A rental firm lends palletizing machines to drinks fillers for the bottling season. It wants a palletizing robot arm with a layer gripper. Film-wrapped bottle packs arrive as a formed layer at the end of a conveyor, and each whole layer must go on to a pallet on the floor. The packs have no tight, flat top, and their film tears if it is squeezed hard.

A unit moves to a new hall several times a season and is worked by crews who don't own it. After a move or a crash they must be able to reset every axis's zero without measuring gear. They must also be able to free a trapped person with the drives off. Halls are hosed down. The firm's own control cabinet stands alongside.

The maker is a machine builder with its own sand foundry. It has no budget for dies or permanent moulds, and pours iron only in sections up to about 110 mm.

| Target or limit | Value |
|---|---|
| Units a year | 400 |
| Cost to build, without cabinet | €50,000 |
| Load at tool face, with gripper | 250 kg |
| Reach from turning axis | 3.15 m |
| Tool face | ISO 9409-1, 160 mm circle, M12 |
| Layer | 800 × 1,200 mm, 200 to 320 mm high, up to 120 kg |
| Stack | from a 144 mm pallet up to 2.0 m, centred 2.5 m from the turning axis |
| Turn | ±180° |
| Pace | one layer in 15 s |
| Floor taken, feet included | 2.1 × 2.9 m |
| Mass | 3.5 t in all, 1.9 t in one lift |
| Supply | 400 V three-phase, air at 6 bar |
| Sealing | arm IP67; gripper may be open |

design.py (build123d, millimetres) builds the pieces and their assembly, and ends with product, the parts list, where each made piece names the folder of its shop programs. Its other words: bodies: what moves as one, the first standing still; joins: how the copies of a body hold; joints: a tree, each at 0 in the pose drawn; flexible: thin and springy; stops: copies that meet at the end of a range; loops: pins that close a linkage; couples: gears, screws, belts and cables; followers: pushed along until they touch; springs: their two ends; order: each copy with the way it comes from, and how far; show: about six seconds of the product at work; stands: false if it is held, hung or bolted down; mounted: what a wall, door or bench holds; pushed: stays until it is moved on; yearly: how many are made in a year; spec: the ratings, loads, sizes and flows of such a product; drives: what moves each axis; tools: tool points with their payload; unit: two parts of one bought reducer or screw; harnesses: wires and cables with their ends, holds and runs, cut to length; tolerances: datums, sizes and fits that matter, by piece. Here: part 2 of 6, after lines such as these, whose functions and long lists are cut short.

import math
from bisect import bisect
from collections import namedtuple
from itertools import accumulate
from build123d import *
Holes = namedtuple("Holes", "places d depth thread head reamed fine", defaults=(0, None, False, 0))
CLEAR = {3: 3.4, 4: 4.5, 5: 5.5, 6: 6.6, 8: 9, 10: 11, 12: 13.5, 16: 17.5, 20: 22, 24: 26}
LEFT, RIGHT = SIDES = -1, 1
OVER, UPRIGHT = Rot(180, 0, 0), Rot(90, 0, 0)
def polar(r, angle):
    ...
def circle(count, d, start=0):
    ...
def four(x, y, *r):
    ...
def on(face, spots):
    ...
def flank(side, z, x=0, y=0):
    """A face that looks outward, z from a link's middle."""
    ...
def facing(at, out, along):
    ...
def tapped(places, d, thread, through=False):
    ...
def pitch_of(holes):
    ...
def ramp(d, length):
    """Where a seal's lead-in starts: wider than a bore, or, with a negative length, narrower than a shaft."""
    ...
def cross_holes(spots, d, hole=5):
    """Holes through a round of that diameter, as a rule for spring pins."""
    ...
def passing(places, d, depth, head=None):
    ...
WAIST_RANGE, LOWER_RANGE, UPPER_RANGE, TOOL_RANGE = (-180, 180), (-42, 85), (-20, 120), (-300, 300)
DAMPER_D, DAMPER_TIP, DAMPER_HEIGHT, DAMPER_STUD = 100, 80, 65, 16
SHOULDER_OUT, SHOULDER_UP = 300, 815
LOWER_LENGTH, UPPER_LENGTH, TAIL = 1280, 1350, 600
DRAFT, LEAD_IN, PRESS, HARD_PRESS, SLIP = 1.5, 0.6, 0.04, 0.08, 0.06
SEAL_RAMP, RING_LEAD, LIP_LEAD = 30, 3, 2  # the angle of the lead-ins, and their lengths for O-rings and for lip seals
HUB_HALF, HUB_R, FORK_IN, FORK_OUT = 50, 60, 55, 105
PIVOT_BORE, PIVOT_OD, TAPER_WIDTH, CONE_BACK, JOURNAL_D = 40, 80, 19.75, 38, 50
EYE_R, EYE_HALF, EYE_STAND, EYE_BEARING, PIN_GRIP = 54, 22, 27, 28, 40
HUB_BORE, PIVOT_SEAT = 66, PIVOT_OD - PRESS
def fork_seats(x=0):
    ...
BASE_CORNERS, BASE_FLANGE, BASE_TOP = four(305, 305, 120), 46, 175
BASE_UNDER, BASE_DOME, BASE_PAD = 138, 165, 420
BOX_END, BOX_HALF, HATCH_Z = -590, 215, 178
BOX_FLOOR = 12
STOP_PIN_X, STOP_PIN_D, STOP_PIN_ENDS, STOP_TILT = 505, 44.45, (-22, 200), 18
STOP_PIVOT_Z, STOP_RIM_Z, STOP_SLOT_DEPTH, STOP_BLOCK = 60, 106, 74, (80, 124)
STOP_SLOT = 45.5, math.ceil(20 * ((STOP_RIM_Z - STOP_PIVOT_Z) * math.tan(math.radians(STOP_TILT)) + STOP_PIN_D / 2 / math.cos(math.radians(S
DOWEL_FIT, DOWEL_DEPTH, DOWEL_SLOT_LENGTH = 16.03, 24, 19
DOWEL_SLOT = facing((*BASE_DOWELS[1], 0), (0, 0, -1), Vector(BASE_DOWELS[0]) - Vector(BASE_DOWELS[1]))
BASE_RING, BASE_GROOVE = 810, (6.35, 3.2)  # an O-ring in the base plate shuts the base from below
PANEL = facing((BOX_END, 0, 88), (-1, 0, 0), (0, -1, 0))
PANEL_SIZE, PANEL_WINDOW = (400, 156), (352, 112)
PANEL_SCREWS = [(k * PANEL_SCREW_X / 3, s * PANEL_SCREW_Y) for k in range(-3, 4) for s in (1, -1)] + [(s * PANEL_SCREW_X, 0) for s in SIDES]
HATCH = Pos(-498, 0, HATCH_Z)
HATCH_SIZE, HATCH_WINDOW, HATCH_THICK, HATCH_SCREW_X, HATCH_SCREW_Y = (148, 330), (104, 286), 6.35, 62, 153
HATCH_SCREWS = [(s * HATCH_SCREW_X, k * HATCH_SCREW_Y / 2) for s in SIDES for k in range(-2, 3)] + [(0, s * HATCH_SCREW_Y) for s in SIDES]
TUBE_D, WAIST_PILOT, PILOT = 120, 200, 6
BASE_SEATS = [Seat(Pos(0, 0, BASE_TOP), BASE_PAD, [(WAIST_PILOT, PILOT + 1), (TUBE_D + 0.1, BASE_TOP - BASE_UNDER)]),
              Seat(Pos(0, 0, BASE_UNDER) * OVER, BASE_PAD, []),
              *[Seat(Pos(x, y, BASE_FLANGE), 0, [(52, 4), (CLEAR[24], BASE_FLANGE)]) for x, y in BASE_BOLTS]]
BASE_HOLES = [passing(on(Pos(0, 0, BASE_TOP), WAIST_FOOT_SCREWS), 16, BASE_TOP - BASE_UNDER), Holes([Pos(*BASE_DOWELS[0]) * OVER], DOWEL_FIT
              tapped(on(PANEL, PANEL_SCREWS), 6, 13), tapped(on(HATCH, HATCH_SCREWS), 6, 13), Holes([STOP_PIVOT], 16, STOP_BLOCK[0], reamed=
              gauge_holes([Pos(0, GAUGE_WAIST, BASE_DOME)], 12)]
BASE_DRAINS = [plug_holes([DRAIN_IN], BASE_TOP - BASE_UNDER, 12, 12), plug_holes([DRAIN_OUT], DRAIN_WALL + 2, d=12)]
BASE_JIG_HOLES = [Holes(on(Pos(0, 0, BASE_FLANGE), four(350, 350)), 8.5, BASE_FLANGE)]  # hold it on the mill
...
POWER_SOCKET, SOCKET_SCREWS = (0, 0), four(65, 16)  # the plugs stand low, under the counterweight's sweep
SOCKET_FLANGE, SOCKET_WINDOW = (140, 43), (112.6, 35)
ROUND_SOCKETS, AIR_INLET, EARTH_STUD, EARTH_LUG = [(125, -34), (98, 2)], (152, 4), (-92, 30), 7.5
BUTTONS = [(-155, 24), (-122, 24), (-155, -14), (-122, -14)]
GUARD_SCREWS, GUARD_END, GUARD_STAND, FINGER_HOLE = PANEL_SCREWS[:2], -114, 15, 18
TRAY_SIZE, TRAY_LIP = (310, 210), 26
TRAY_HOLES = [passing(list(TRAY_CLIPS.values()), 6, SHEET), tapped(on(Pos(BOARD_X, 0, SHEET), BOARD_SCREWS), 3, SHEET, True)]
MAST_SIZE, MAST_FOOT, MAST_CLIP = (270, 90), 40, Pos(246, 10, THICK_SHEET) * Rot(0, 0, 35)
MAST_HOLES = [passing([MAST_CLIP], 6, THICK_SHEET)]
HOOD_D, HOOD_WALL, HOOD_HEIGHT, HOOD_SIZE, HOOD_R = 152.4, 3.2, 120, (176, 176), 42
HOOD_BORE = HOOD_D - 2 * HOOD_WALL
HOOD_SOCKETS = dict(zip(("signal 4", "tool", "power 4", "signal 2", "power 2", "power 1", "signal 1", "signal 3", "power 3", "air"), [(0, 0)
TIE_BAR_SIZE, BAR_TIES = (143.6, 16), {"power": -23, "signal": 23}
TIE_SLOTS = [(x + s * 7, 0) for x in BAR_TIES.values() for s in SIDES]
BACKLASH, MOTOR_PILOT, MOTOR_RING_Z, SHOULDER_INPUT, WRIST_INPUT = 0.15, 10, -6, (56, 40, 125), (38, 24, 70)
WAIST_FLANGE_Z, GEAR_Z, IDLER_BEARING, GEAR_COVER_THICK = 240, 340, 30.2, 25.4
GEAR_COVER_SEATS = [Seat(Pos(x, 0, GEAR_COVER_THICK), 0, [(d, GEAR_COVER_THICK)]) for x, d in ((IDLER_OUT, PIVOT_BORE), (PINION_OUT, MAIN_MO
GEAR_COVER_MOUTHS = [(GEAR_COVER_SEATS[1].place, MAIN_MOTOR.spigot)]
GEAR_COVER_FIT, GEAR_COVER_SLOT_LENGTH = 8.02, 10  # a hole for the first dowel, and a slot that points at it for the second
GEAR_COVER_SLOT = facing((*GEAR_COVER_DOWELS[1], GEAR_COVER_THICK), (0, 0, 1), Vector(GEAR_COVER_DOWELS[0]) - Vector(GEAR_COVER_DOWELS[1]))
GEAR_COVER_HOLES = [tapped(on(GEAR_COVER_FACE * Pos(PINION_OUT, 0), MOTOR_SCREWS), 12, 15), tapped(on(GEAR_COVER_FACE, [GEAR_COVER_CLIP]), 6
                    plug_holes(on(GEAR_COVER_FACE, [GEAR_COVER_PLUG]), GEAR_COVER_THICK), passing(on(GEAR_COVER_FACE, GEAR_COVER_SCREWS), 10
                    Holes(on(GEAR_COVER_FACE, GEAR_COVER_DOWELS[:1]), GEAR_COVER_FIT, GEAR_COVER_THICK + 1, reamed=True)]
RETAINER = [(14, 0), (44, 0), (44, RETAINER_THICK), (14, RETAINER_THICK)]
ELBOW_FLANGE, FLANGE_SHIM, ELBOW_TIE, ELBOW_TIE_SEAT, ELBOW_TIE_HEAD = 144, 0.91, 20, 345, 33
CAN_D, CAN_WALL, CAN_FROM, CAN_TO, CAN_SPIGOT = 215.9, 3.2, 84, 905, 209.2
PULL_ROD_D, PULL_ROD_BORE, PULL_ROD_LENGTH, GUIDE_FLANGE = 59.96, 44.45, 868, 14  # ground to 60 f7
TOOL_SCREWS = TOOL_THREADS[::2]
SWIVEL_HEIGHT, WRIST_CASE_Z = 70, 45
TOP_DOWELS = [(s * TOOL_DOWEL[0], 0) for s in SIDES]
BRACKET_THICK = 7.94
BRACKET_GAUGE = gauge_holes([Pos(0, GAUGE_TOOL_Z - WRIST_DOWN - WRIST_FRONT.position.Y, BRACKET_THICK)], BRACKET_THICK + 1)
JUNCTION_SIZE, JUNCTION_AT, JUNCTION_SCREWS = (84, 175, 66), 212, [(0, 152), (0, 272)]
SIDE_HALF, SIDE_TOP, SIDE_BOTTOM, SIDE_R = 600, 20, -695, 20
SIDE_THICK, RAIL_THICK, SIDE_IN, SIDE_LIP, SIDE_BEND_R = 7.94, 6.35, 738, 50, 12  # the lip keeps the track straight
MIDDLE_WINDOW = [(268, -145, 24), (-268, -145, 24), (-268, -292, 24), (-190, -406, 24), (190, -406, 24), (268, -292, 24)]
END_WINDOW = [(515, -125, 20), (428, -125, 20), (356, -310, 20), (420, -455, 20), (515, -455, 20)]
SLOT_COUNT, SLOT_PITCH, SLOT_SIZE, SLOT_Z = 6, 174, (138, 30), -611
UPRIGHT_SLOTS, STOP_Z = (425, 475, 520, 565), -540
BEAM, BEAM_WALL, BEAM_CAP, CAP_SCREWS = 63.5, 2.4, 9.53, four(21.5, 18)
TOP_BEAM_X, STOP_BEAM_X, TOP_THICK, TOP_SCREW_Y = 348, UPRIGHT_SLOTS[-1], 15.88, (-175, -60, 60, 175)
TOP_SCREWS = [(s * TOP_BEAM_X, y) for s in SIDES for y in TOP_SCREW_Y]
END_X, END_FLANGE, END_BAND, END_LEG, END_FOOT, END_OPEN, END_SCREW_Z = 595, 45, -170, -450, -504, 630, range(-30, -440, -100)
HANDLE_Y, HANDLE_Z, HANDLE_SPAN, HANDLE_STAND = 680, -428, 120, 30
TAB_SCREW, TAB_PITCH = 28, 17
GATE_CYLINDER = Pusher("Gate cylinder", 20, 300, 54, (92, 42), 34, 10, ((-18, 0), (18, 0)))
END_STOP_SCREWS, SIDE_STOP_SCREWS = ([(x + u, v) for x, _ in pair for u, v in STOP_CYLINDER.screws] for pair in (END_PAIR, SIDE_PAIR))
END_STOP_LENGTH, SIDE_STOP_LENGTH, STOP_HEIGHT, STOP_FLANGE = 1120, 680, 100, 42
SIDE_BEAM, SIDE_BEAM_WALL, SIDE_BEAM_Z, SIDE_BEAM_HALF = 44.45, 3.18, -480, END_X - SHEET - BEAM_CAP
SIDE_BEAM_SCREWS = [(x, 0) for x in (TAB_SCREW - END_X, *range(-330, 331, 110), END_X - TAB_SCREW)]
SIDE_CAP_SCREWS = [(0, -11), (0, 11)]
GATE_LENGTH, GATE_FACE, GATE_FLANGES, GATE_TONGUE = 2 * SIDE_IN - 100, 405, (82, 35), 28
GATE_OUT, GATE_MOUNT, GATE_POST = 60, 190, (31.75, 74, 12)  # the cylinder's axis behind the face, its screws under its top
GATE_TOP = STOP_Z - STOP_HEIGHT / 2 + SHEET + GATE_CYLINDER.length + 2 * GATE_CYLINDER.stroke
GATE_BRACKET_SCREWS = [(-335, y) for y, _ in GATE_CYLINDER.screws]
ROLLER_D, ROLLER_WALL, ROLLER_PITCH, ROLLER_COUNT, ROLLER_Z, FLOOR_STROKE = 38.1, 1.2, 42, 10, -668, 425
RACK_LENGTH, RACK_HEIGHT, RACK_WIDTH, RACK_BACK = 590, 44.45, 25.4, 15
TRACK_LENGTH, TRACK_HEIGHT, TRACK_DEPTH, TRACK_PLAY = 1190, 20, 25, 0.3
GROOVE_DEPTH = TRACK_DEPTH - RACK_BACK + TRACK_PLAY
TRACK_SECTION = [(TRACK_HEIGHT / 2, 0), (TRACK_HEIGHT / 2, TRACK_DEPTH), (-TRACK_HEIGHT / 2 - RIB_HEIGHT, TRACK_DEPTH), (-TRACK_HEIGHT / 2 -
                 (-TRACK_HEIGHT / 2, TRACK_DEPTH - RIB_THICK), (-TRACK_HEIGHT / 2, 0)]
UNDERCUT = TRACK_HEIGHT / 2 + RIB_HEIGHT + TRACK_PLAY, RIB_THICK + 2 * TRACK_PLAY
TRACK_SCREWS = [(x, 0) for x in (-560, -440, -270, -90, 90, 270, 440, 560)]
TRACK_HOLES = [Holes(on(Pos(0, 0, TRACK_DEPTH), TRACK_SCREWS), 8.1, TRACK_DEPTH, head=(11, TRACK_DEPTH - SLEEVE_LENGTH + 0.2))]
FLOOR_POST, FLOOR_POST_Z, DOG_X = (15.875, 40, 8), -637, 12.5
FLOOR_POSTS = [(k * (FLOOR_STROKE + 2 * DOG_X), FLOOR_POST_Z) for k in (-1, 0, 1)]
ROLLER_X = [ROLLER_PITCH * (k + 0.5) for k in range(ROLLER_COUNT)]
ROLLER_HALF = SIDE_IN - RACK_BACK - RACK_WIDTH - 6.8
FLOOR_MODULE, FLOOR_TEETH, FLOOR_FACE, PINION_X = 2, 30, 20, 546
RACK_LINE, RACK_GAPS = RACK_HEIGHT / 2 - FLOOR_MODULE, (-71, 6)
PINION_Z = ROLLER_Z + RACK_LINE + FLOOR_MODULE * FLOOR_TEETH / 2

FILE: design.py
PINION_IN, PINION_TOP, GEAR_MOTOR_IN = 18, 54, 120  # from the side plate
CHAIN_PITCH, CHAIN_LINKS, CHAIN_LEAN, SPROCKET_TEETH, SPROCKET_THICK, SPROCKET_PIN = 9.525, 130, 3, 16, 5.2, 14  # chain 06B-1
CHAIN_IN = PINION_TOP + SPROCKET_THICK / 2
SPROCKET_R = CHAIN_PITCH / 2 / math.sin(math.pi / SPROCKET_TEETH)
CHAIN_SPAN = (CHAIN_LINKS - SPROCKET_TEETH) / 2 * CHAIN_PITCH
RACK_GAP_X = PINION_X + math.radians(CHAIN_LEAN) * FLOOR_MODULE * FLOOR_TEETH / 2
FLOOR_PINION = [(16.1, 0.2 - PINION_IN), (26, 0.2 - PINION_IN), (26, 0), (FLOOR_MODULE * (FLOOR_TEETH + 2), 0), (FLOOR_MODULE * (FLOOR_TEETH + 2), FLOOR_FACE), (38, FLOOR_FACE),
                (38, PINION_TOP - PINION_IN), (16.1, PINION_TOP - PINION_IN)]
PINION_SCREWS = circle(4, 28, 45)
PINION_THREADS = tapped(on(Pos(0, 0, PINION_TOP - PINION_IN), PINION_SCREWS), 4, 11)
PINION_AXLE = [(0, 0), (16, 0), (16, PINION_TOP + 5.4), (20, PINION_TOP + 5.4), (20, PINION_TOP + 9), (0, PINION_TOP + 9)]
AXLE_THREAD = tapped([OVER], 8, 15)
SHAFT_D, SHAFT_WALL, MOTOR_PIN = 15.875, 2, 18  # the cross shafts lie over the layer's way in
SHAFT_X, SHAFT_Z, _ = Vector(PINION_X, PINION_Z) + Vector(polar(CHAIN_SPAN, 90 + CHAIN_LEAN))
SHAFT_PINS = [*[s * (SIDE_IN - CHAIN_IN - SPROCKET_PIN) for s in SIDES], SIDE_IN - GEAR_MOTOR_IN + MOTOR_PIN]
GEAR_MOTOR_SCREWS, UNIT_SCREWS, UNIT_FOOT = circle(4, 54, 45), [(0, -26.5), (0, 26.5)], 6.5
MOUNT_SIZE, MOUNT_FOOT, MOUNT_SCREWS = (114, 80), 60, [(-TAB_PITCH, 40), (TAB_PITCH, 40)]
# The two low sensors see the layer past the side stop's ends; the two on the rail stop the arm if a stack comes up into the open gripper.
RAIL_Z, RAIL_SCREW_X, RAIL_SENSORS, SIDE_SENSORS = -245, 324, [(-166, 0), (-32, 0)], [(s * 372, SIDE_BEAM_Z) for s in SIDES]
IO_AT, IO_SIZE, IO_SCREWS = (218, -42), (170, 52, 32), [(-72, 0), (72, 0)]
VALVE_AT, VALVE_SIZE, VALVE_SCREWS = (0, 155), (150, 70, 50), [(-62, 0), (62, 0)]
BEAM_SPOTS = [(s * x, z) for x, z in ((TOP_BEAM_X, BEAM / 2 - SWIVEL_HEIGHT), (STOP_BEAM_X, STOP_Z)) for s in SIDES]
SIDE_FACE = Pos(0, 0, SIDE_THICK)
SIDE_HOLES = [tapped([*on(SIDE_FACE * Pos(0, ROLLER_Z), TRACK_SCREWS), *on(SIDE_FACE, [(s * RAIL_SCREW_X, RAIL_Z) for s in SIDES]), *on(SIDE_FACE * Pos(*IO_AT), IO_SCREWS),
                      *on(SIDE_FACE * Pos(0, SIDE_BEAM_Z), SIDE_BEAM_SCREWS)], 6, SIDE_THICK, True), passing(on(SIDE_FACE * Pos(0, STOP_Z), SIDE_STOP_SCREWS), 6, SIDE_THICK)]
END_SCREWS = [(s * (END_X - TAB_SCREW), z) for s in SIDES for z in END_SCREW_Z]
END_CAP_SCREWS = [(s * (SIDE_IN - SIDE_BEAM / 2), SIDE_BEAM_Z + z) for s in SIDES for _, z in SIDE_CAP_SCREWS]
BEAM_HOLES = [holes for d, spots, access in ((8, [(y, 0) for y in TOP_SCREW_Y], 15), (6, END_STOP_SCREWS, 12))
              for holes in (passing([facing((x, -BEAM / 2, z), (0, -1, 0), (1, 0, 0)) for z, x in spots], d, BEAM_WALL),
                            Holes([facing((x, BEAM / 2, z), (0, 1, 0), (1, 0, 0)) for z, x in spots], access, BEAM_WALL))]
BEAM_HOLES += cross_holes([s * (SIDE_IN - CHAIN_IN) for s in SIDES], BEAM, 25)  # a strand of each right chain runs through the end stop's beam
TIE_MOUNT_FOOT, TIE_MOUNT_HEIGHT, TIE_MOUNT_Y = 6.5, 8, {LEFT: (-520, -440, 225, 520), RIGHT: (-440, -360, -280, 225)}  # under the top beams
STOP_TIE_Y = (-100, 0, 100)  # between the end stop's cylinders
TIE_MOUNTS = {y: facing((0, -BEAM / 2, -y), (0, -1, 0), (1, 0, 0) if y == 225 else (0, 0, 1)) for y in sorted({*TIE_MOUNT_Y[LEFT], *TIE_MOUNT_Y[RIGHT], *STOP_TIE_Y})}
BEAM_HOLES += [Holes(list(TIE_MOUNTS.values()), TIE_MOUNT_FOOT, BEAM_WALL)]
CAP_HOLES = [tapped(on(Pos(0, 0, BEAM_CAP), CAP_SCREWS), 8, BEAM_CAP, True)]
SIDE_CAP_HOLES = [tapped(on(Pos(0, 0, BEAM_CAP), SIDE_CAP_SCREWS), 8, BEAM_CAP, True)]
SENSOR_NOSE, SENSOR_REACH = 18, 60
SIDE_BEAM_HOLES = [passing(on(OVER, SIDE_BEAM_SCREWS), 6, SIDE_BEAM_WALL), Holes(on(Pos(0, 0, SIDE_BEAM), SIDE_BEAM_SCREWS), 12, SIDE_BEAM_WALL),
                   Holes([Pos(x, 0, SIDE_BEAM) for x, _ in SIDE_SENSORS], SENSOR_NOSE + 0.5, SIDE_BEAM)]
TOP_HOLES = [tapped(on(Pos(*VALVE_AT, TOP_THICK), VALVE_SCREWS), 6, TOP_THICK, True), tapped(on(Pos(0, 0, TOP_THICK), TOP_SCREWS + GATE_BRACKET_SCREWS), 8, TOP_THICK, True),
             passing(on(Pos(0, 0, TOP_THICK), TOOL_SCREWS), 12, TOP_THICK), Holes(on(Pos(0, 0, TOP_THICK), TOP_DOWELS), 12, TOP_THICK + 1, reamed=True)]


def post_thread(size):
    """A post's size is its diameter, length and thread; a short post is tapped through."""
    return tapped([OVER], size[2], size[1], True) if size[1] < 50 else tapped([OVER], size[2], 2 * size[2])


def dog_hole(hand):
    return Holes([facing((hand * DOG_X, RACK_HEIGHT / 2, 17.5), (0, 1, 0), (1, 0, 0))], 8, 12, reamed=True)


def roller_holes(hand):
    return [Holes([Pos(hand * x, 0, RACK_WIDTH) for x in ROLLER_X], 12, RACK_WIDTH - GROOVE_DEPTH)]


STOP_PIN_HOLES = cross_holes([0], STOP_PIN_D, 16.5)


# ==== Features that many pieces share


def outline(corners, grow=0):
    """The face inside a band drawn round the corners."""
    discs = [(Vector(x, y), r + grow) for x, y, r in corners]
    if len(discs) == 1:
        return Face(Wire.make_circle(discs[0][1], Plane(discs[0][0])))
    normals = []
    for (a, ra), (b, rb) in zip(discs, discs[1:] + discs[:1]):
        normals.append(math.degrees(math.atan2((b - a).Y, (b - a).X) - math.acos((ra - rb) / (b - a).length)))
    edges = []
    for k, (centre, r) in enumerate(discs):
        come, go, (after, r_after) = normals[k - 1], normals[k], discs[(k + 1) % len(discs)]
        turn = (go - come) % 360 - 360 * (r < 0)
        edges.append(Edge.make_three_point_arc(*[centre + Vector(polar(r, come + turn * part)) for part in (0, 0.5, 1)]))
        edges.append(Edge.make_line(centre + Vector(polar(r, go)), after + Vector(polar(r_after, go))))
    return Face(Wire(edges))


def slab(corners, z0, z1, edge=0, grow=0, draft=DRAFT):
    """A drafted block, widest at z0, with its rim at z1 rounded."""
    lean = abs(z1 - z0) * math.tan(math.radians(draft))
    with BuildPart() as block:
        loft([Pos(0, 0, z0) * outline(corners, grow), Pos(0, 0, z1) * outline(corners, grow - lean)], ruled=True)
        if edge:
            fillet(block.faces().sort_by(Axis.Z)[-1 if z1 > z0 else 0].edges(), edge)
    return block.part


def boss(face, d, height, stock=0):
    """A round drafted pad that ends at the face."""
    return face * slab([(0, 0, d / 2)], -height, stock, grow=height * math.tan(math.radians(DRAFT)))


def prism(corners, z0, z1, edge=0):
    with BuildPart() as block:
        extrude(Pos(0, 0, z0) * outline(corners), z1 - z0, dir=(0, 0, 1))
        if edge:
            fillet(block.faces().filter_by(Axis.Z).edges(), edge)
    return block.part


def rod(d, z0, z1):
    return Solid.make_cylinder(d / 2, abs(z1 - z0), Plane.XY.offset(min(z0, z1)))


def frame_of(size, r):
    return four(size[0] / 2 - r, size[1] / 2 - r, r)


def broken(profile, edge):
    """A profile as (radius, z), with its outside corners chamfered."""
    points = [Vector(d / 2, z) for d, z in profile]
    sense = sum(a.cross(b).Z for a, b in zip(points, points[1:] + points[:1]))
    out = []
    for a, p, b in zip(points[-1:] + points, points, points[1:] + points[:1]):
        come, go = (p - a).normalized(), (b - p).normalized()
        sharp = edge and p.X > 0 and come.cross(go).Z * math.copysign(1, sense) > 0.9 and min((p - a).length, (b - p).length) > 2 * edge
        out += [p - come * edge, p + go * edge] if sharp else [p]
    return [(p.X, p.Y) for p in out]


def turned(profile, edge=0, mode=Mode.ADD):
    with BuildSketch(Plane.XZ) as half:
        Polygon(*broken(profile, edge), align=None)
    revolve(half.sketch.faces(), Axis.Z, mode=mode)


def spun(profile, edge=0):
    with BuildPart() as piece:
        turned(profile, edge)
    return piece.part


def ring(bore, d, z0, z1):
    return [(bore, z0), (d, z0), (d, z1), (bore, z1)]


def drill(*patterns):
    """Threads are drawn at their major diameter, with the tap drill's hole under them."""
    for holes in patterns:
        steps = [holes.head] if holes.head else []
        steps += [(holes.d, holes.thread), (round(holes.d - pitch_of(holes), 1), holes.depth)] if 0 < holes.thread < holes.depth else [(holes.d, holes.depth)]
        tool = spun(stepped(steps))
        add([place * tool for place in holes.places], mode=Mode.SUBTRACT)


def stepped(steps, lead=0):
    tops = [lead] + [depth for _, depth in steps]
    walls = [point for (d, depth), top in zip(steps, tops) for point in ((d, -top), (d, -depth))]
    return [(0, 0), *([(steps[0][0] + 2 * lead, 0)] if lead else []), *walls, (0, -tops[-1])]


def bore(seats):
    add([seat.place * spun(stepped(seat.steps, LEAD_IN)) for seat in seats if seat.steps], mode=Mode.SUBTRACT)


def flare(mouths):
    """Lead-ins for O-rings; a mouth is a place and its bore."""
    add([place * spun([(0, 0), (ramp(d, RING_LEAD), 0), (d, -RING_LEAD), (0, -RING_LEAD)]) for place, d in mouths], mode=Mode.SUBTRACT)


def section(x, y0, y1, z0, z1, n, narrow, parting):
    """A rounded outline across x; both halves lean in from the parting."""
    y, half, edges = (y0 + y1) / 2, (y1 - y0) / 2, []
    for high in (z1 - parting, z0 - parting):
        lean = min(2 * math.tan(math.radians(DRAFT)) * abs(high), 0.6 * half)
        fine = []
        for k in range(201):
            across, rise = (math.copysign(abs(round(v, 9)) ** (2 / n), v) for v in polar(1, 0.9 * k))
            fine.append(Vector(x, y + (half - lean * rise) * across, parting + high * rise * (1 - narrow * (across + 1) / 2)))
        run = [0, *accumulate((b - a).length for a, b in zip(fine, fine[1:]))]
        spots = [(bisect(run, s := run[-1] * k / 14) - 1, s) for k in range(1, 14)]
        points = [fine[0], *(fine[i] + (fine[i + 1] - fine[i]) * ((s - run[i]) / (run[i + 1] - run[i])) for i, s in spots), fine[-1]]
        ways = [Vector(0, -lean, way * high).normalized() * (run[-1] / 14) for way in (1, -1)]
        edges.append(Edge.make_spline(points, ways, parameters=list(range(15)), scale=False))
    return Wire(edges)


def barrel(row, way):
    """Rows that close an end in a half round about its pivot."""
    x, y0, y1, z0, z1, n, narrow = row
    spots = [polar(1, angle) for angle in (14, 28, 42, 56, 68, 78)]
    return [(x + way * y1 * s, y0 * c, y1 * c, z0 * (1 - 0.25 * (1 - c) ** 2), z1 * (1 - 0.25 * (1 - c) ** 2), n, narrow) for c, s in spots][::way]


def body(rows, round_start=False, round_end=False, parting=0, count=36):
    """A smooth solid along x, lofted through even sections on curves that never overshoot the rows."""
    rows = barrel(rows[0], -1) * round_start + rows + barrel(rows[-1], 1) * round_end
    steps = [math.hypot(b[0] - a[0], max(abs(v - u) for u, v in zip(a[1:5], b[1:5]))) ** 0.5 for a, b in zip(rows, rows[1:])]
    rates = [[(v - u) / h for u, v in zip(a, b)] for a, b, h in zip(rows, rows[1:], steps)]
    slopes = [rates[0], *([2 * p * q / (p + q) if p * q > 0 else 0 for p, q in zip(a, b)] for a, b in zip(rates, rates[1:])), rates[-1]]
    wires = []
    for i in range(count):
        s, k = i * sum(steps) / (count - 1), 0
        while k < len(steps) - 1 and s > steps[k]:
            s, k = s - steps[k], k + 1
        t, h = s / steps[k], steps[k]
        row = [(1 + 2 * t) * (1 - t) ** 2 * a + t * (1 - t) ** 2 * h * p + t * t * (3 - 2 * t) * b + t * t * (t - 1) * h * q
               for a, b, p, q in zip(rows[k], rows[k + 1], slopes[k], slopes[k + 1])]
        wires.append(section(*row, parting))
    return Solid.make_loft(wires)


def hub(x, stock):
    """The cored barrel that takes a pair of taper roller bearings."""
    add([slab([(x, 0, HUB_R)], 0, s * (HUB_HALF + stock)) for s in SIDES])
    add(Pos(x, 0) * rod(HUB_BORE, -2 * HUB_HALF, 2 * HUB_HALF), mode=Mode.SUBTRACT)


# ==== Castings: each as poured, with stock on its faces, and as machined


def base_casting(stock=0):
    with BuildPart() as room:
        add(slab([(0, 0, 392)], -10, 145, 20, draft=3))
        add(slab([(-300, 168, 20), (BOX_END + 42, 168, 20), (BOX_END + 42, -168, 20), (-300, -168, 20)], BOX_FLOOR, 154, 8))
        add(boss(Pos(0, 0, BASE_UNDER) * OVER, BASE_PAD, 12, stock), mode=Mode.SUBTRACT)
        rib = slab([(190, 0, 10), (420, 0, 10)], 150, 60, 4)
        add([Rot(0, 0, angle) * Pos(32, 0) * rib for angle in (0, 45, 90, 135, -45, -90, -135)], mode=Mode.SUBTRACT)
    with BuildPart() as base:
        add(slab(BASE_CORNERS, -stock, BASE_FLANGE, 8))
        add(slab([(0, 0, 412)], 20, BASE_DOME, 25, draft=3))
        fillet(base.edges(Select.NEW), 4)
        add(slab([(-300, BOX_HALF - 20, 20), (BOX_END - 20, BOX_HALF - 20, 20), (BOX_END - 20, 20 - BOX_HALF, 20), (-300, 20 - BOX_HALF, 20)], -stock, HATCH_Z - 6, 10))
        split(bisect_by=Plane((BOX_END - stock, 0, HATCH_Z / 2), z_dir=(1, 0, -0.01 * bool(stock))))
        add(slab([(STOP_PIN_X, -36, 20), (STOP_PIN_X, 36, 20), (420, 50, 20), (420, -50, 20)], -stock, BASE_FLANGE + 4, 8))
        add(Pos(STOP_PIN_X, 0) * slab(frame_of(STOP_BLOCK, 14), -stock, STOP_RIM_Z, 5))
        add([boss(Pos(0, 0, BASE_TOP), BASE_PAD, 15, stock), HATCH * slab(frame_of(HATCH_SIZE, 12), -10, stock)])
        add(room.part, mode=Mode.SUBTRACT)
        add([PANEL * prism(frame_of(PANEL_WINDOW, 14), -40, 20), HATCH * prism(frame_of(HATCH_WINDOW, 14), -40, 20), rod(TUBE_D - 10, 100, 200)], mode=Mode.SUBTRACT)
    return base.part


def make_base():
    with BuildPart() as base:
        add(base_casting())
        bore(BASE_SEATS)
        add(Pos(STOP_PIN_X, 0, STOP_RIM_Z) * prism(frame_of(STOP_SLOT, 9.53), -STOP_SLOT_DEPTH, 0), mode=Mode.SUBTRACT)
        with BuildSketch(Plane(DOWEL_SLOT)):
            SlotOverall(DOWEL_SLOT_LENGTH, DOWEL_FIT)
        extrude(amount=-DOWEL_DEPTH, mode=Mode.SUBTRACT)
        drill(*BASE_HOLES, *BASE_DRAINS, *BASE_JIG_HOLES)
    return base.part


def cheek(side, stock):
    """One side of the frame: a dished wall, open toward the arm."""
    corners, face = CHEEK_CORNERS[side], flank(side, CHEEK_FACE, SHOULDER_OUT, SHOULDER_UP)
    pin = UPRIGHT.inverse() * FRAME_PINS[side == RIGHT]
    with BuildPart() as wall:
        add(slab(corners, side * CHEEK_IN, side * CHEEK_OUT, 28))
        fillet(wall.faces().sort_by(Axis.Z)[0 if side == RIGHT else -1].edges(), 7)
        add(slab(corners, side * (CHEEK_IN - 1), side * CHEEK_WEB, 10, grow=-CHEEK_RIM), mode=Mode.SUBTRACT)
        add([boss(face, SHOULDER_FLANGE + 10, 12, stock), boss(pin, 84, abs(pin.position.Z) - CHEEK_WEB + 18, stock)])
        add(prism([(150, 448, 38), (220, 448, 38)], side * 150, side * 320), mode=Mode.SUBTRACT)  # hand hole
        add([face * rod(SHOULDER_SPIGOT - 10, -40, 20), pin * rod(32, -130, 20), Pos(165, 645) * rod(36, side * 250, side * 320)], mode=Mode.SUBTRACT)
        add(Pos(SHOULDER_OUT, SHOULDER_UP, side * 233) * Rot(0, 0, 16) * Rot(0, 90, 0) * rod(40, CHEEK_R - 35, CHEEK_R + 5), mode=Mode.SUBTRACT)  # lifting hole
        split(bisect_by=Plane((0, DECK_UNDER + 6, 0), z_dir=(0, 1, 0)))
    return UPRIGHT * wall.part


def skirt(wall=0):
    with BuildPart() as bowl:
        loft([Pos(0, 0, SKIRT_Z) * outline(SKIRT_CORNERS, -1.4 * wall), Pos(0, 0, DECK_EDGE) * outline(DECK_CORNERS, -1.4 * wall)], ruled=True)
        add(slab(DECK_CORNERS, DECK_EDGE, DECK_UNDER if wall else DECK_Z, 12, grow=-1.4 * wall))
    return bowl.part


def frame_casting(stock=0):
    with BuildPart() as frame:
        add(skirt())
        add([slab([(-385, s * 325, 44), (-330, s * 270, 60)], DECK_EDGE, z, 10) for s in SIDES for z in (290, DECK_Z - 4)])  # fork-lift lugs
        add([boss(pad, 60, 30, stock) for pad in FORK_PADS])
        add(slab([(STOP_PIN_X + 5, 0, 15), (420, 0, 22)], DECK_EDGE, 200, 6))  # meets the stop pin
        add(skirt(SKIRT_WALL), mode=Mode.SUBTRACT)
        add(boss(Pos(0, 0, WAIST_SEAT_Z) * OVER, WAIST_FLANGE, DECK_UNDER - WAIST_SEAT_Z + 5, stock))
        add(GEAR_LINE * slab(GEAR_COVER, DECK_UNDER + 4, 314, 10, grow=-4))
        add(GEAR_LINE * slab(GEAR_COVER, DECK_UNDER + 2, DECK_PAD + stock))
        add([cheek(side, stock) for side in SIDES])
        add([UPRIGHT * prism(corners, -LEDGE_HALF, LEDGE_HALF) for corners in (LEDGE, LEDGE_WALL)])
        add([boss(pad, DAMPER_D, 14) for pad in (*LEDGE_DAMPERS, REAR_DAMPER)])
        cover_room = GEAR_LINE * slab(GEAR_COVER, 480, DECK_PAD - 1, grow=4)
        add([boss(pad, DAMPER_D, 70).split(Plane.XY.offset(DECK_UNDER + 6)).cut(cover_room) for pad in DECK_DAMPERS])
        add([boss(seat.place, seat.pad, 34 if seat.place in DECK_CLIPS else 14, stock) for seat in FRAME_SEATS if seat.place.z_axis.direction.Z > 0.9])
        add([rod(WAIST_SPIGOT - 10, 250, DECK_UNDER), rod(116, 300, 430)], mode=Mode.SUBTRACT)
        add(GEAR_LINE * prism(GEAR_ROOM, 330, 440, 6), mode=Mode.SUBTRACT)
    return frame.part


def make_frame():
    with BuildPart() as frame:
        add(frame_casting())
        bore(FRAME_SEATS)
        flare(FRAME_MOUTHS)
        drill(*FRAME_HOLES, *FRAME_JIG_HOLES, DECK_DRAINS)
    return frame.part


def lower_gaps(grow=0):
    """The gaps of the foot and of the head, through which the harness crosses both axes."""
    r, (z0, z1), head = 24, FOOT_GAP, LOWER_LENGTH - HEAD_DEPTH
    foot = [(FOOT_DEPTH - r, z1 - r, r + grow), (-200, z1 - r, r + grow), (-200, z0 + r, r + grow), (FOOT_DEPTH - r, z0 + r, r + grow)]
    top = [(head + 250, ELBOW_GAP - r, r + grow), (head + r, ELBOW_GAP - r, r + grow), (head + r, r - ELBOW_GAP, r + grow), (head + 250, r - ELBOW_GAP, r + grow)]
    return [UPRIGHT * prism(corners, -200, 200) for corners in (foot, top)]


def clip_window(clip):
    x, y, _ = clip.position
    return [(x - 40, y - 15, 42), (x + 40, y - 15, 42)]


def lower_arm_casting(stock=0):
    with BuildPart() as arm:
        add(body(LOWER_ROWS, True, True))
        add([boss(seat.place, seat.pad, 56, stock) for seat in LOWER_SEATS])
        add(Rot(0, 0, LOWER_RANGE[0] - 90) * slab(FOOT_HORN, FOOT_GAP[0] - 1, LOWER_ROWS[0][3] - 2, 6))
        add(body(LOWER_ROOM, count=20), mode=Mode.SUBTRACT)
        add(lower_gaps(), mode=Mode.SUBTRACT)
        add([boss(clip, 34, 93) for clip in LOWER_CLIPS] + [boss(ELBOW_DAMPER, DAMPER_D, 24)])
        add([prism(clip_window(clip), 60, 160) for clip in LOWER_CLIPS], mode=Mode.SUBTRACT)
        add([rod(124, -200, 200), Pos(LOWER_LENGTH, 0) * rod(ELBOW_CORE, -200, 200)], mode=Mode.SUBTRACT)
    return arm.part


def make_lower_arm():
    with BuildPart() as arm:
        add(lower_arm_casting())
        bore(LOWER_SEATS)
        drill(*LOWER_HOLES, *LOWER_JIG_HOLES)
    return arm.part


def crank_casting(stock=0):
    stub, width = CRANK_STUB
    with BuildPart() as crank:
        add(slab(CRANK_BOX, CRANK_IN, 6 - FORK_OUT, 14, grow=3, draft=1))
        add(prism(CRANK_ROOM, 26 - FORK_OUT, CRANK_IN + 20, 10), mode=Mode.SUBTRACT)
        add([slab(CRANK_BEAM, CRANK_IN, CRANK_OUT, 12), Rot(0, 0, UPPER_RANGE[1]) * slab(CRANK_HORN, CRANK_IN, CRANK_OUT + 2, 6)])
        add([slab([(-TAIL, 0, 62)], CRANK_IN + 5, FORK_IN, 6), slab([(-TAIL, 0, 52)], 15 - FORK_OUT, -FORK_IN, 6)])
        add([boss(seat.place, seat.pad, 20, stock) for seat in CRANK_SEATS[:2]])
        add(slab([(-TAIL, 0, 48)], CRANK_OUT + 1, FORK_OUT + stock), mode=Mode.SUBTRACT)
        add([slab(corners, CRANK_OUT + 1, CRANK_IN + 18, 8) for corners in (CRANK_POCKET, [(-730, -18, 58), (-945, -24, 68)])], mode=Mode.SUBTRACT)
        add(boss(Pos(0, 0, FOOT_FACE) * OVER, 96, 12, stock))
        add(boss(Pos(0, 0, FOOT_FACE - width) * OVER, stub + 2 * stock, width, stock) if stock else spun(ring(0, stub, FOOT_FACE - width, CRANK_IN), LEAD_IN))
        add([rod(48, 0, 200), Pos(-TAIL, 0) * rod(JOURNAL_D - 10, -120, 120), slab([(0, 0, 62)], SHOULDER_FACE + 10, CRANK_IN + 24, 8)], mode=Mode.SUBTRACT)
        split(bisect_by=Plane.YZ.offset(CRANK_END - stock))
    return crank.part

def make_crank():
    with BuildPart() as crank:
        add(crank_casting())
        bore(CRANK_SEATS)
        drill(*CRANK_HOLES, CRANK_JIG_HOLES)
    return crank.part


def counterweight_casting(stock=0):
    """Cast steel, as iron isn't poured this thick here"""
    with BuildPart() as weight:
        add(body(WEIGHT_ROWS + [(-x, *rest) for x, *rest in WEIGHT_ROWS[-2::-1]], parting=WEIGHT_PARTING, count=25))
        add(slab(WEIGHT_PAD, 20, -stock, draft=3))
        split(bisect_by=Plane(WEIGHT_TOP), keep=Keep.BOTTOM)
        for end, half in four(1, 1):
            split(bisect_by=Plane((end * (WEIGHT_ROWS[0][0] + 0.5), 0, WEIGHT_PARTING), z_dir=(end, 0, 0.05 * half)))
    return weight.part


def make_counterweight():
    with BuildPart() as weight:
        add(counterweight_casting())
        bore(WEIGHT_SEATS)
        drill(WEIGHT_HOLES, WEIGHT_JIG_HOLES)
    return weight.part


def upper_arm_casting(stock=0):
    with BuildPart() as arm:
        add(body(UPPER_ROWS, True, True, count=44))
        add(Rot(0, 0, 90) * body(SADDLE_ROWS, True, count=20))
        add([boss(seat.place, seat.pad, 40, stock) for seat in UPPER_SEATS[:4]])
        add([slab([(*at, 15) for at in pad], s * 40, s * z) for s in SIDES for pad, z in EQUIPMENT_PADS])
        hub(UPPER_LENGTH, stock)
        add([prism(ELBOW_SLOT, -ELBOW_FORK_IN, ELBOW_FORK_IN, 12), prism(TAIL_SLOT, -FORK_IN, FORK_IN, 8)], mode=Mode.SUBTRACT)
        add(body(UPPER_ROOM, count=28), mode=Mode.SUBTRACT)
        add([prism(window, -220, -40) for window in UPPER_WINDOWS], mode=Mode.SUBTRACT)
        add([UPRIGHT * Pos(8, 0) * prism(frame_of((320, 270), 95), -142, 0, 14), UPPER_OUTLET * prism([(-55, 0, 24), (45, 0, 24)], -20, 70)], mode=Mode.SUBTRACT)  # cable ways
        add([boss(clip * OVER, 34, height) for clip, height in zip(UPPER_CLIPS, (96, 66))])
        add([rod(ELBOW_JOURNAL - 10, -220, 220), Pos(-TAIL, 0) * rod(JOURNAL_D - 10, -220, 220)], mode=Mode.SUBTRACT)
    return arm.part


def make_upper_arm():
    with BuildPart() as arm:
        add(upper_arm_casting())
        bore(UPPER_SEATS)
        drill(*UPPER_HOLES)
    return arm.part


def parallel_bar_casting(stock=0):
    with BuildPart() as bar:
        add([slab([(0, 0, BAR_DEPTH), (LOWER_LENGTH, 0, BAR_DEPTH)], 0, s * BAR_HALF, 6) for s in SIDES])
        add([slab([(110, 0, 25), (LOWER_LENGTH - 110, 0, 25)], s * (BAR_HALF + 1), s * BAR_WEB, 8, draft=5) for s in SIDES], mode=Mode.SUBTRACT)
        for x in (0, LOWER_LENGTH):
            hub(x, stock)
    return bar.part


def make_parallel_bar():
    with BuildPart() as bar:
        add(parallel_bar_casting())
        bore(BAR_SEATS)
    return bar.part


def link_casting(stock=0):
    with BuildPart() as link:
        add([slab(LINK_CORNERS, 0, s * LINK_HALF, 10) for s in SIDES])
        add([slab(LINK_WINDOW, s * (LINK_HALF + 1), 0, draft=5) for s in SIDES], mode=Mode.SUBTRACT)
        add([boss(pin, 84, abs(pin.position.Z), stock) for pin in LINK_PINS])
        add([slab([(0, 0, LINK_HUB_R)], 0, LINK_HUB.position.Z + s * (LINK_HUB_HALF + stock)) for s in SIDES])
        add([rod(LINK_CORE, -150, 150), *[pin * rod(32, -150, 20) for pin in LINK_PINS]], mode=Mode.SUBTRACT)
    return link.part


def make_triangular_link():
    with BuildPart() as link:
        add(link_casting())
        bore(LINK_SEATS)
        drill(LINK_JIG_HOLES)
    return link.part


def wrist_casting(stock=0):
    inner, outer = WRIST_CHEEK_Z
    with BuildPart() as wrist:
        add(TOOL_AXIS * slab([(0, 0, POT_D / 2)], POT_BOTTOM - stock, POT_TOP - 6, 10, stock * math.tan(math.radians(DRAFT))))
        add([slab(WRIST_CHEEK, s * inner, s * outer, 12) for s in SIDES])
        add([slab([(0, 0, 54)], s * (inner + 5), s * FORK_IN, 5) for s in SIDES])
        add([HORN_PLANE * slab(HORN_CORNERS, 0, s * HORN_HALF, 9, draft=13) for s in SIDES])
        add([boss(seat.place, seat.pad, 20, stock) for seat in fork_seats()] + [boss(HORN_PIN, 84, 30, stock), boss(WRIST_CLIP, 30, 25), boss(WRIST_FILLER, 30, 16, stock)])
        add([TOOL_AXIS * slab(MOTOR_PAD, POT_TOP - 14, POT_TOP + stock), WRIST_FRONT * slab(four(24, 8, 8), -25, stock)])
        add([TOOL_AXIS * spun([(0, -200), (150, -200), (150, -150), (100, -150), (100, -100), (0, -100)]), rod(JOURNAL_D - 10, -120, 120), HORN_PIN * rod(32, -70, 20)], mode=Mode.SUBTRACT)
    return wrist.part


def make_wrist_housing():
    with BuildPart() as wrist:
        add(wrist_casting())
        bore(WRIST_SEATS)
        flare(WRIST_MOUTHS)
        drill(*WRIST_HOLES)
    return wrist.part


def eye_casting(neck, d, spigot, stock=0):
    """A bearing eye whose neck, along x, ends in a spigot for the piece that it is welded to."""
    with BuildPart() as eye:
        add([slab([(0, 0, EYE_R)], 0, EYE_HALF + stock), slab([(0, 0, EYE_R)], 0, -EYE_HALF, 3)])
        add(Rot(0, 90, 0) * spun([(0, 44), (36, 44), (37, EYE_R + 2), (d, neck - 3), (d, neck - 0.2), (spigot, neck), (spigot - 0.6, neck + SPIGOT - 1), (0, neck + SPIGOT)]))
        add(rod(64, -40, 40), mode=Mode.SUBTRACT)
    return eye.part


def make_rod_eye():
    with BuildPart() as eye:
        add(eye_casting(*ROD_EYE))
        bore(EYE_SEATS)
    return eye.part


def make_balancer_eye():
    with BuildPart() as eye:
        add(eye_casting(*BALANCER_EYE))
        bore(EYE_SEATS)
    return eye.part


# ==== Sawn pieces


def box_section(width, length):
    with BuildPart() as tube:
        with BuildSketch():
            RectangleRounded(width, LEG, BOX_R)
            RectangleRounded(width - 2 * BOX_WALL, LEG - 2 * BOX_WALL, BOX_R - BOX_WALL, mode=Mode.SUBTRACT)
        extrude(amount=length / 2, both=True)
    return tube.part


def make_platform_leg():
    return box_section(LEG, LEG_LENGTH)


def make_platform_side_beam():
    return box_section(BEAM_WIDTH, SIDE_LENGTH)


def make_platform_end_beam():
    with BuildPart() as beam:
        add(box_section(BEAM_WIDTH, END_LENGTH))
        drill(SIGN_THREADS)
    return beam.part


def make_platform_bearer():
    return box_section(BEAM_WIDTH, BEARER_LENGTH)


def make_lower_rod():
    return spun(ring(ROD_D - 2 * ROD_WALL, ROD_D, ROD_NECK, LOWER_LENGTH - ROD_NECK))


def make_upper_rod():
    return spun(ring(ROD_D - 2 * ROD_WALL, ROD_D, ROD_NECK, UPPER_LENGTH - ROD_NECK))


def make_balancer_tube():
    return spun(ring(CAN_D - 2 * CAN_WALL, CAN_D, CAN_FROM, CAN_TO))


def make_hood_tube():
    return spun(ring(HOOD_BORE, HOOD_D, 0, HOOD_HEIGHT))


def make_balancer_rod():
    return spun(ring(PULL_ROD_BORE, PULL_ROD_D, 0, PULL_ROD_LENGTH))


def make_roller():
    return spun(ring(ROLLER_D - 2 * ROLLER_WALL, ROLLER_D, -ROLLER_HALF, ROLLER_HALF))


def make_cross_shaft():
    with BuildPart() as shaft:
        turned(ring(SHAFT_D - 2 * SHAFT_WALL, SHAFT_D, 2 - SIDE_IN, SIDE_IN - 2))
        drill(*cross_holes(SHAFT_PINS, SHAFT_D))
    return shaft.part


def make_cross_beam():
    with BuildPart() as beam:
        with BuildSketch():
            Rectangle(BEAM, BEAM)
            Rectangle(BEAM - 2 * BEAM_WALL, BEAM - 2 * BEAM_WALL, mode=Mode.SUBTRACT)
        extrude(amount=SIDE_IN - BEAM_CAP, both=True)
        drill(*BEAM_HOLES)
    return beam.part


def make_side_beam():
    with BuildPart() as beam:
        with BuildSketch(Plane.YZ):
            with Locations((0, SIDE_BEAM / 2)):
                Rectangle(SIDE_BEAM, SIDE_BEAM)
                Rectangle(SIDE_BEAM - 2 * SIDE_BEAM_WALL, SIDE_BEAM - 2 * SIDE_BEAM_WALL, mode=Mode.SUBTRACT)
        extrude(amount=SIDE_BEAM_HALF, both=True)
        drill(*SIDE_BEAM_HOLES)
    return beam.part


def post(size):
    with BuildPart() as piece:
        turned(ring(0, size[0], 0, size[1]))
        drill(post_thread(size))
    return piece.part


def make_floor_post():
    return post(FLOOR_POST)


def make_gate_post():
    return post(GATE_POST)


def make_stop_pin():
    with BuildPart() as pin:
        add(rod(STOP_PIN_D, *STOP_PIN_ENDS))
        drill(*STOP_PIN_HOLES)
    return pin.part


def make_track():
    with BuildPart() as track:
        with BuildSketch(Plane.YZ):
            Polygon(*TRACK_SECTION, align=None)
        extrude(amount=TRACK_LENGTH / 2, both=True)
        drill(*TRACK_HOLES)
    return track.part


def roller_carrier(hand):
    """A rack, grooved to run on the track and undercut for its rib, with a seat for each roller."""
    pitch, slope = math.pi * FLOOR_MODULE, math.tan(math.radians(20))
    half = pitch / 4 + BACKLASH / 2
    with BuildPart() as carrier:
        with BuildSketch():
            with Locations((hand * (RACK_LENGTH / 2 + 1), 0)):
                Rectangle(RACK_LENGTH, RACK_HEIGHT)
            with Locations([(hand * (RACK_GAP_X + k * pitch), RACK_LINE) for k in range(*RACK_GAPS)]):
                Polygon(*[(s * (half + y * slope), y) for s, y in ((1, -2.5), (1, 3), (-1, 3), (-1, -2.5))], align=None, mode=Mode.SUBTRACT)
        extrude(amount=RACK_WIDTH)
        Box(3 * RACK_LENGTH, TRACK_HEIGHT + 2 * TRACK_PLAY, 2 * GROOVE_DEPTH, mode=Mode.SUBTRACT)
        with Locations((0, 0, GROOVE_DEPTH)):
            Box(3 * RACK_LENGTH, *UNDERCUT, align=(Align.CENTER, Align.MAX, Align.MAX), mode=Mode.SUBTRACT)
        drill(*roller_holes(hand), dog_hole(hand))
    return carrier.part


def make_left_carrier():
    return roller_carrier(LEFT)


def make_right_carrier():
    return roller_carrier(RIGHT)


# ==== Plate and sheet: a flat sketch, then its thickness, bends and tapped holes


def pierce(spots, d):
    with Locations(spots):
        Circle(d / 2, mode=Mode.SUBTRACT)


def slots(spots, length, width, angle=0):
    with Locations(spots):
        SlotOverall(length, width, rotation=angle, mode=Mode.SUBTRACT)


def plate(flat, thickness, holes=()):
    with BuildPart() as piece:
        extrude(flat.faces(), thickness, dir=(0, 0, 1))
        drill(*holes)
    return piece.part


def flange(place, width, height, t, r, holes=(), d=0):
    """A bend and its flange, standing on the y axis, with the sheet toward +x. Holes are (y, height)."""
    with BuildPart() as wall:
        with BuildSketch(Plane.XZ):
            with Locations((r + t, r + t)):
                Circle(r + t)
                Circle(r, mode=Mode.SUBTRACT)
            Rectangle(r + t, r + t, align=Align.MIN, mode=Mode.INTERSECT)
            with Locations((0, r + t)):
                Rectangle(t, height - r - t, align=Align.MIN)
        extrude(amount=width / 2, both=True)
        for y, z in holes:
            add(Pos(0, y, z) * Rot(0, 90, 0) * rod(d, -1, t + 1), mode=Mode.SUBTRACT)
    return place * wall.part


def platform_deck_flat():
    with BuildSketch() as flat:
        Rectangle(PLATFORM_SIZE[0], PLATFORM_SIZE[1] / 2, align=(Align.CENTER, Align.MIN))
        pierce([(x - PLATFORM_X, y) for x, y in PLATE_SCREWS if y > 0], CLEAR[20])
    return flat.sketch


def make_platform_deck():
    return plate(platform_deck_flat(), DECK_THICK, [LEG_VENTS])


def make_platform_foot():
    with BuildSketch() as flat:
        RectangleRounded(300, 300, 20)
        pierce(four(118, 118), 22)
    return plate(flat.sketch, FOOT_THICK)


def make_lifting_lug():
    with BuildSketch() as flat:
        add(outline([(0, 40, 50), (-42, -150, 8), (42, -150, 8)]))
        pierce([(0, 40)], 50)
    return plate(flat.sketch, DECK_THICK)


def make_sign_panel():
    with BuildSketch() as flat:
        RectangleRounded(*SIGN_SIZE, 6)
        pierce(SIGN_SCREWS, CLEAR[8])
    return plate(flat.sketch, SHEET)


def base_plate_flat():
    with BuildSketch() as flat:
        RectangleRounded(*PLATE_SIZE, PLATE_R)
    return flat.sketch


def make_base_plate():
    with BuildPart() as piece:
        add(plate(base_plate_flat(), PLATE_THICK, PLATE_HOLES))
        bore(PLATE_SEATS)
        width, depth = BASE_GROOVE
        turned(ring(BASE_RING - width, BASE_RING + width, PLATE_THICK - depth, PLATE_THICK), mode=Mode.SUBTRACT)
    return piece.part


def cover_flat(size, screws, window=None):
    with BuildSketch() as flat:
        RectangleRounded(*size, 12)
        pierce(screws, CLEAR[6])
        if window:
            RectangleRounded(*window, 14, mode=Mode.SUBTRACT)
    return flat.sketch


def make_connector_panel():
    with BuildSketch() as flat:
        add(cover_flat(PANEL_SIZE, PANEL_SCREWS))
        with Locations(POWER_SOCKET):
            RectangleRounded(*SOCKET_WINDOW, 2, mode=Mode.SUBTRACT)  # size 24B
        pierce(ROUND_SOCKETS + BUTTONS + [AIR_INLET], 20.3)
    return plate(flat.sketch, THICK_SHEET)


def make_panel_gasket():
    return plate(cover_flat(PANEL_SIZE, PANEL_SCREWS, PANEL_WINDOW), GASKET)


def make_hatch():
    return plate(cover_flat(HATCH_SIZE, HATCH_SCREWS), HATCH_THICK)


def make_hatch_gasket():
    return plate(cover_flat(HATCH_SIZE, HATCH_SCREWS, HATCH_WINDOW), GASKET)


def make_button_guard():
    (x, y), _ = GUARD_SCREWS
    with BuildSketch() as flat:
        add(outline([(x, y, 12), (x, -y, 12), (GUARD_END, -40, 12), (GUARD_END, 40, 12)]))
        pierce(GUARD_SCREWS, CLEAR[6])
        pierce(BUTTONS, FINGER_HOLE)
    return plate(flat.sketch, SHEET)


def hood_plate(thickness, spots=((0, 0),), d=HOOD_BORE):
    with BuildSketch() as flat:
        RectangleRounded(*HOOD_SIZE, HOOD_R)
        pierce(HOOD_SCREWS, CLEAR[6])
        pierce(list(spots), d)
    return plate(flat.sketch, thickness)


def make_hood_flange():
    return hood_plate(THICK_SHEET)


def make_hood_gasket():
    return hood_plate(GASKET)


def make_hood_lid():
    return hood_plate(THICK_SHEET, HOOD_SOCKETS.values(), 20.3)


def make_tie_bar():
    with BuildSketch() as flat:
        Rectangle(*TIE_BAR_SIZE)
        slots(TIE_SLOTS, 8, 4, 90)
    return plate(flat.sketch, SHEET)


def angle_flat(size, t, r):
    with BuildSketch() as flat:
        with Locations((t + r, 0)):
            Rectangle(size[0] - t - r, size[1], align=(Align.MIN, Align.CENTER))
        fillet(flat.vertices().group_by(Axis.X)[-1], 8)
    return flat.sketch


def bent(flat, t, r, flanges, holes=()):
    with BuildPart() as piece:
        extrude(flat.faces(), t, dir=(0, 0, 1))
        add([flange(place, width, height, t, r, *pierced) for place, width, height, *pierced in flanges])
        drill(*holes)
    return piece.part


def board_tray_sheet():
    return angle_flat(TRAY_SIZE, SHEET, BEND_R), SHEET, BEND_R, [(Pos(), TRAY_SIZE[1], TRAY_LIP)], TRAY_HOLES


def make_board_tray():
    return bent(*board_tray_sheet())


def harness_mast_sheet():
    foot = Pos(), MAST_SIZE[1], MAST_FOOT, [(x, TAB_SCREW) for x, _ in MAST_SCREWS], CLEAR[6]
    return angle_flat(MAST_SIZE, THICK_SHEET, THICK_BEND_R), THICK_SHEET, THICK_BEND_R, [foot], MAST_HOLES


def make_harness_mast():
    return bent(*harness_mast_sheet())


def motor_mount_sheet():
    with BuildSketch() as flat:
        add(angle_flat(MOUNT_SIZE, THICK_SHEET, THICK_BEND_R))
        with Locations((END_X - SHEET - SHAFT_X, 0)):
            pierce([(0, 0)], 36.3)
            pierce(GEAR_MOTOR_SCREWS, CLEAR[5])
    return flat.sketch, THICK_SHEET, THICK_BEND_R, [(Pos(), MOUNT_SIZE[1], MOUNT_FOOT, MOUNT_SCREWS, CLEAR[8])]


def make_motor_mount():
    return bent(*motor_mount_sheet())


def beam_cap_flat():
    with BuildSketch() as flat:
        Rectangle(BEAM + 4, BEAM)
    return flat.sketch


def make_beam_cap():
    return plate(beam_cap_flat(), BEAM_CAP, CAP_HOLES)


def side_cap_flat():
    with BuildSketch() as flat:
        Rectangle(SIDE_BEAM, SIDE_BEAM + 4)
    return flat.sketch


def make_side_beam_cap():
    return plate(side_cap_flat(), BEAM_CAP, SIDE_CAP_HOLES)


def make_flange_shim():
    with BuildSketch() as flat:
        Circle(ELBOW_FLANGE / 2)
        pierce([(0, 0)], ELBOW_JOURNAL + 2)
        pierce(ELBOW_SCREWS, CLEAR[10])
    return plate(flat.sketch, FLANGE_SHIM)


def end_frame_sheet():
    """A portal that keeps the sides from racking, and lets the layer through."""
    bend = SHEET + BEND_R
    half = SIDE_IN - bend
    with BuildSketch() as flat:
        with BuildLine():
            edge = [(half - 4, -bend), (half - 4, -bend - 4), (half, -bend - 4), (half, END_FOOT), (END_OPEN + 30, END_FOOT), (END_OPEN, END_BAND)]
            Polyline(*edge[::-1], *[(-x, z) for x, z in edge], close=True)
        make_face()
        fillet(flat.vertices().filter_by(lambda corner: corner.Y == END_BAND), 100)
        slots([(x, END_BAND / 2) for x in range(-375, 376, 250)], 200, 70)
        slots([(s * (SIDE_IN - GEAR_MOTOR_IN + THICK_SHEET - z), SHAFT_Z + y) for s in SIDES for y, z in MOUNT_SCREWS], 17, CLEAR[8], 90)  # to tension the chains
        pierce([(-HANDLE_Y, HANDLE_Z + s * HANDLE_SPAN / 2) for s in SIDES], CLEAR[5])
        pierce(END_CAP_SCREWS, CLEAR[8])
    middle = (END_LEG - bend - 4) / 2
    legs = [(Pos(s * SIDE_IN, middle) * Rot(0, 0, 90 + 90 * s), 2 * (middle - END_LEG), END_FLANGE, [(s * (middle - z), TAB_SCREW) for z in END_SCREW_Z], CLEAR[8]) for s in SIDES]
    return flat.sketch, SHEET, BEND_R, [*legs, (Rot(0, 0, -90), 2 * half - 8, 30)]


def make_end_frame():
    return bent(*end_frame_sheet())


def stop_sheet(length, screws):
    with BuildSketch() as flat:
        Rectangle(length, STOP_HEIGHT - 2 * (THICK_SHEET + THICK_BEND_R))
        pierce(screws, CLEAR[6])
    return flat.sketch, THICK_SHEET, THICK_BEND_R, [(Rot(0, 0, 90 * s) * Pos(-STOP_HEIGHT / 2, 0), length, STOP_FLANGE) for s in SIDES]


def gate_sheet():
    """It hangs by its lower flange; when it is down, its tongues bear on the posts of the side plates."""
    with BuildSketch() as flat:
        Rectangle(GATE_LENGTH, STOP_HEIGHT - 2 * (SHEET + BEND_R) - 8)
        Rectangle(GATE_LENGTH - 2 * GATE_TONGUE, STOP_HEIGHT - 2 * (SHEET + BEND_R))
    lower, upper = ((Rot(0, 0, turn) * Pos(-STOP_HEIGHT / 2, 0), GATE_LENGTH - 2 * GATE_TONGUE, height) for turn, height in zip((90, -90), GATE_FLANGES))
    return flat.sketch, SHEET, BEND_R, [upper, (*lower, [(y, GATE_OUT) for y, _ in GATE_CYLINDER.screws], CLEAR[6])]


def make_gate():
    return bent(*gate_sheet())


def gate_bracket_sheet():
    heel = GATE_FACE + GATE_OUT - GATE_CYLINDER.size[1] / 2
    with BuildSketch() as flat:
        add(angle_flat((130, 92), THICK_SHEET, THICK_BEND_R))
        pierce([(heel + x, y) for x, y in GATE_BRACKET_SCREWS], CLEAR[8])
    down = GATE_MOUNT - GATE_TOP - SWIVEL_HEIGHT - TOP_THICK
    return flat.sketch, THICK_SHEET, THICK_BEND_R, [(Pos(), 92, MOUNT_FOOT, [(y, down) for y, _ in GATE_CYLINDER.screws], CLEAR[6])]


def make_gate_bracket():
    return bent(*gate_bracket_sheet())


def make_end_stop():
    return bent(*stop_sheet(END_STOP_LENGTH, END_STOP_SCREWS))


def make_side_stop():
    return bent(*stop_sheet(SIDE_STOP_LENGTH, SIDE_STOP_SCREWS))


def make_gear_cover():
    with BuildPart() as cover:
        extrude(outline(GEAR_COVER), GEAR_COVER_THICK, dir=(0, 0, 1))
        bore(GEAR_COVER_SEATS)
        flare(GEAR_COVER_MOUTHS)
        drill(*GEAR_COVER_HOLES)
        with BuildSketch(Plane(GEAR_COVER_SLOT)):
            SlotOverall(GEAR_COVER_SLOT_LENGTH, GEAR_COVER_FIT)
        extrude(amount=-GEAR_COVER_THICK, mode=Mode.SUBTRACT)
    return cover.part


def make_pinion_retainer():
    return spun(RETAINER, LEAD_IN)


def wrist_bracket_flat():
    """Carries the junction box; its tongue keeps the swivel's ring from turning."""
    with BuildSketch() as flat:
        with Locations((0, 165)):
            Rectangle(64, 400)
        with Locations((0, -85)):
            Rectangle(24, 110)
        fillet(flat.vertices(), 5)
        pierce(BRACKET_SCREWS + JUNCTION_SCREWS, CLEAR[6])
    return flat.sketch


def make_wrist_bracket():
    return plate(wrist_bracket_flat(), BRACKET_THICK, [BRACKET_GAUGE])

def side_plate_sheet():
    with BuildSketch() as flat:
        with Locations((0, SIDE_TOP)):
            Rectangle(2 * SIDE_HALF, SIDE_TOP - SIDE_BOTTOM - SIDE_THICK - SIDE_BEND_R, align=(Align.CENTER, Align.MAX))
        fillet(flat.vertices().group_by(Axis.Y)[-1], SIDE_R)
        add([outline(MIDDLE_WINDOW), outline(END_WINDOW), outline([(-x, z, r) for x, z, r in END_WINDOW[::-1]])], mode=Mode.SUBTRACT)
        slots([(SLOT_PITCH * (k - (SLOT_COUNT - 1) / 2), SLOT_Z) for k in range(SLOT_COUNT)], *SLOT_SIZE)
        slots([(-75, -45)], 150, 44)
        slots([(s * x, STOP_Z) for s in SIDES for x in UPRIGHT_SLOTS], 70, 14, 90)
        pierce([(s * x, -562) for s in SIDES for x in (245, 290, 335, 380)], 20)
        slots([IO_AT], 116, 26)
        slots([(s * SHAFT_X, SHAFT_Z + z) for s in SIDES for _, z in UNIT_SCREWS], 13, CLEAR[6], 90)  # to tension the chains
        pierce(SIDE_SENSORS, SENSOR_NOSE + 0.5)
        pierce([*END_SCREWS, *FLOOR_POSTS, *[(s * PINION_X, PINION_Z) for s in SIDES], *[(x + u, z + v) for x, z in BEAM_SPOTS for u, v in CAP_SCREWS]], CLEAR[8])
    return flat.sketch, SIDE_THICK, SIDE_BEND_R, [(Pos(0, SIDE_BOTTOM) * Rot(0, 0, 90), 2 * SIDE_HALF, SIDE_LIP)], SIDE_HOLES


def make_side_plate():
    return bent(*side_plate_sheet())


def top_plate_flat():
    with BuildSketch() as flat:
        RectangleRounded(2 * TOP_BEAM_X + BEAM, 400, 20)
        pierce([(0, 0)], 113)
        with Locations(four(218, 90)):
            RectangleRounded(190, 120, 30, mode=Mode.SUBTRACT)
    return flat.sketch


def make_top_plate():
    return plate(top_plate_flat(), TOP_THICK, TOP_HOLES)


def make_sensor_rail():
    with BuildSketch() as flat:
        RectangleRounded(2 * RAIL_SCREW_X + 30, 34, 6)
        pierce([(s * RAIL_SCREW_X, 0) for s in SIDES], CLEAR[6])
        pierce(RAIL_SENSORS, SENSOR_NOSE + 0.5)
    return plate(flat.sketch, RAIL_THICK)


# ==== Turned pieces


def drilled_round(profile, holes):
    with BuildPart() as piece:
        turned(profile, LEAD_IN)
        drill(*holes)
    return piece.part
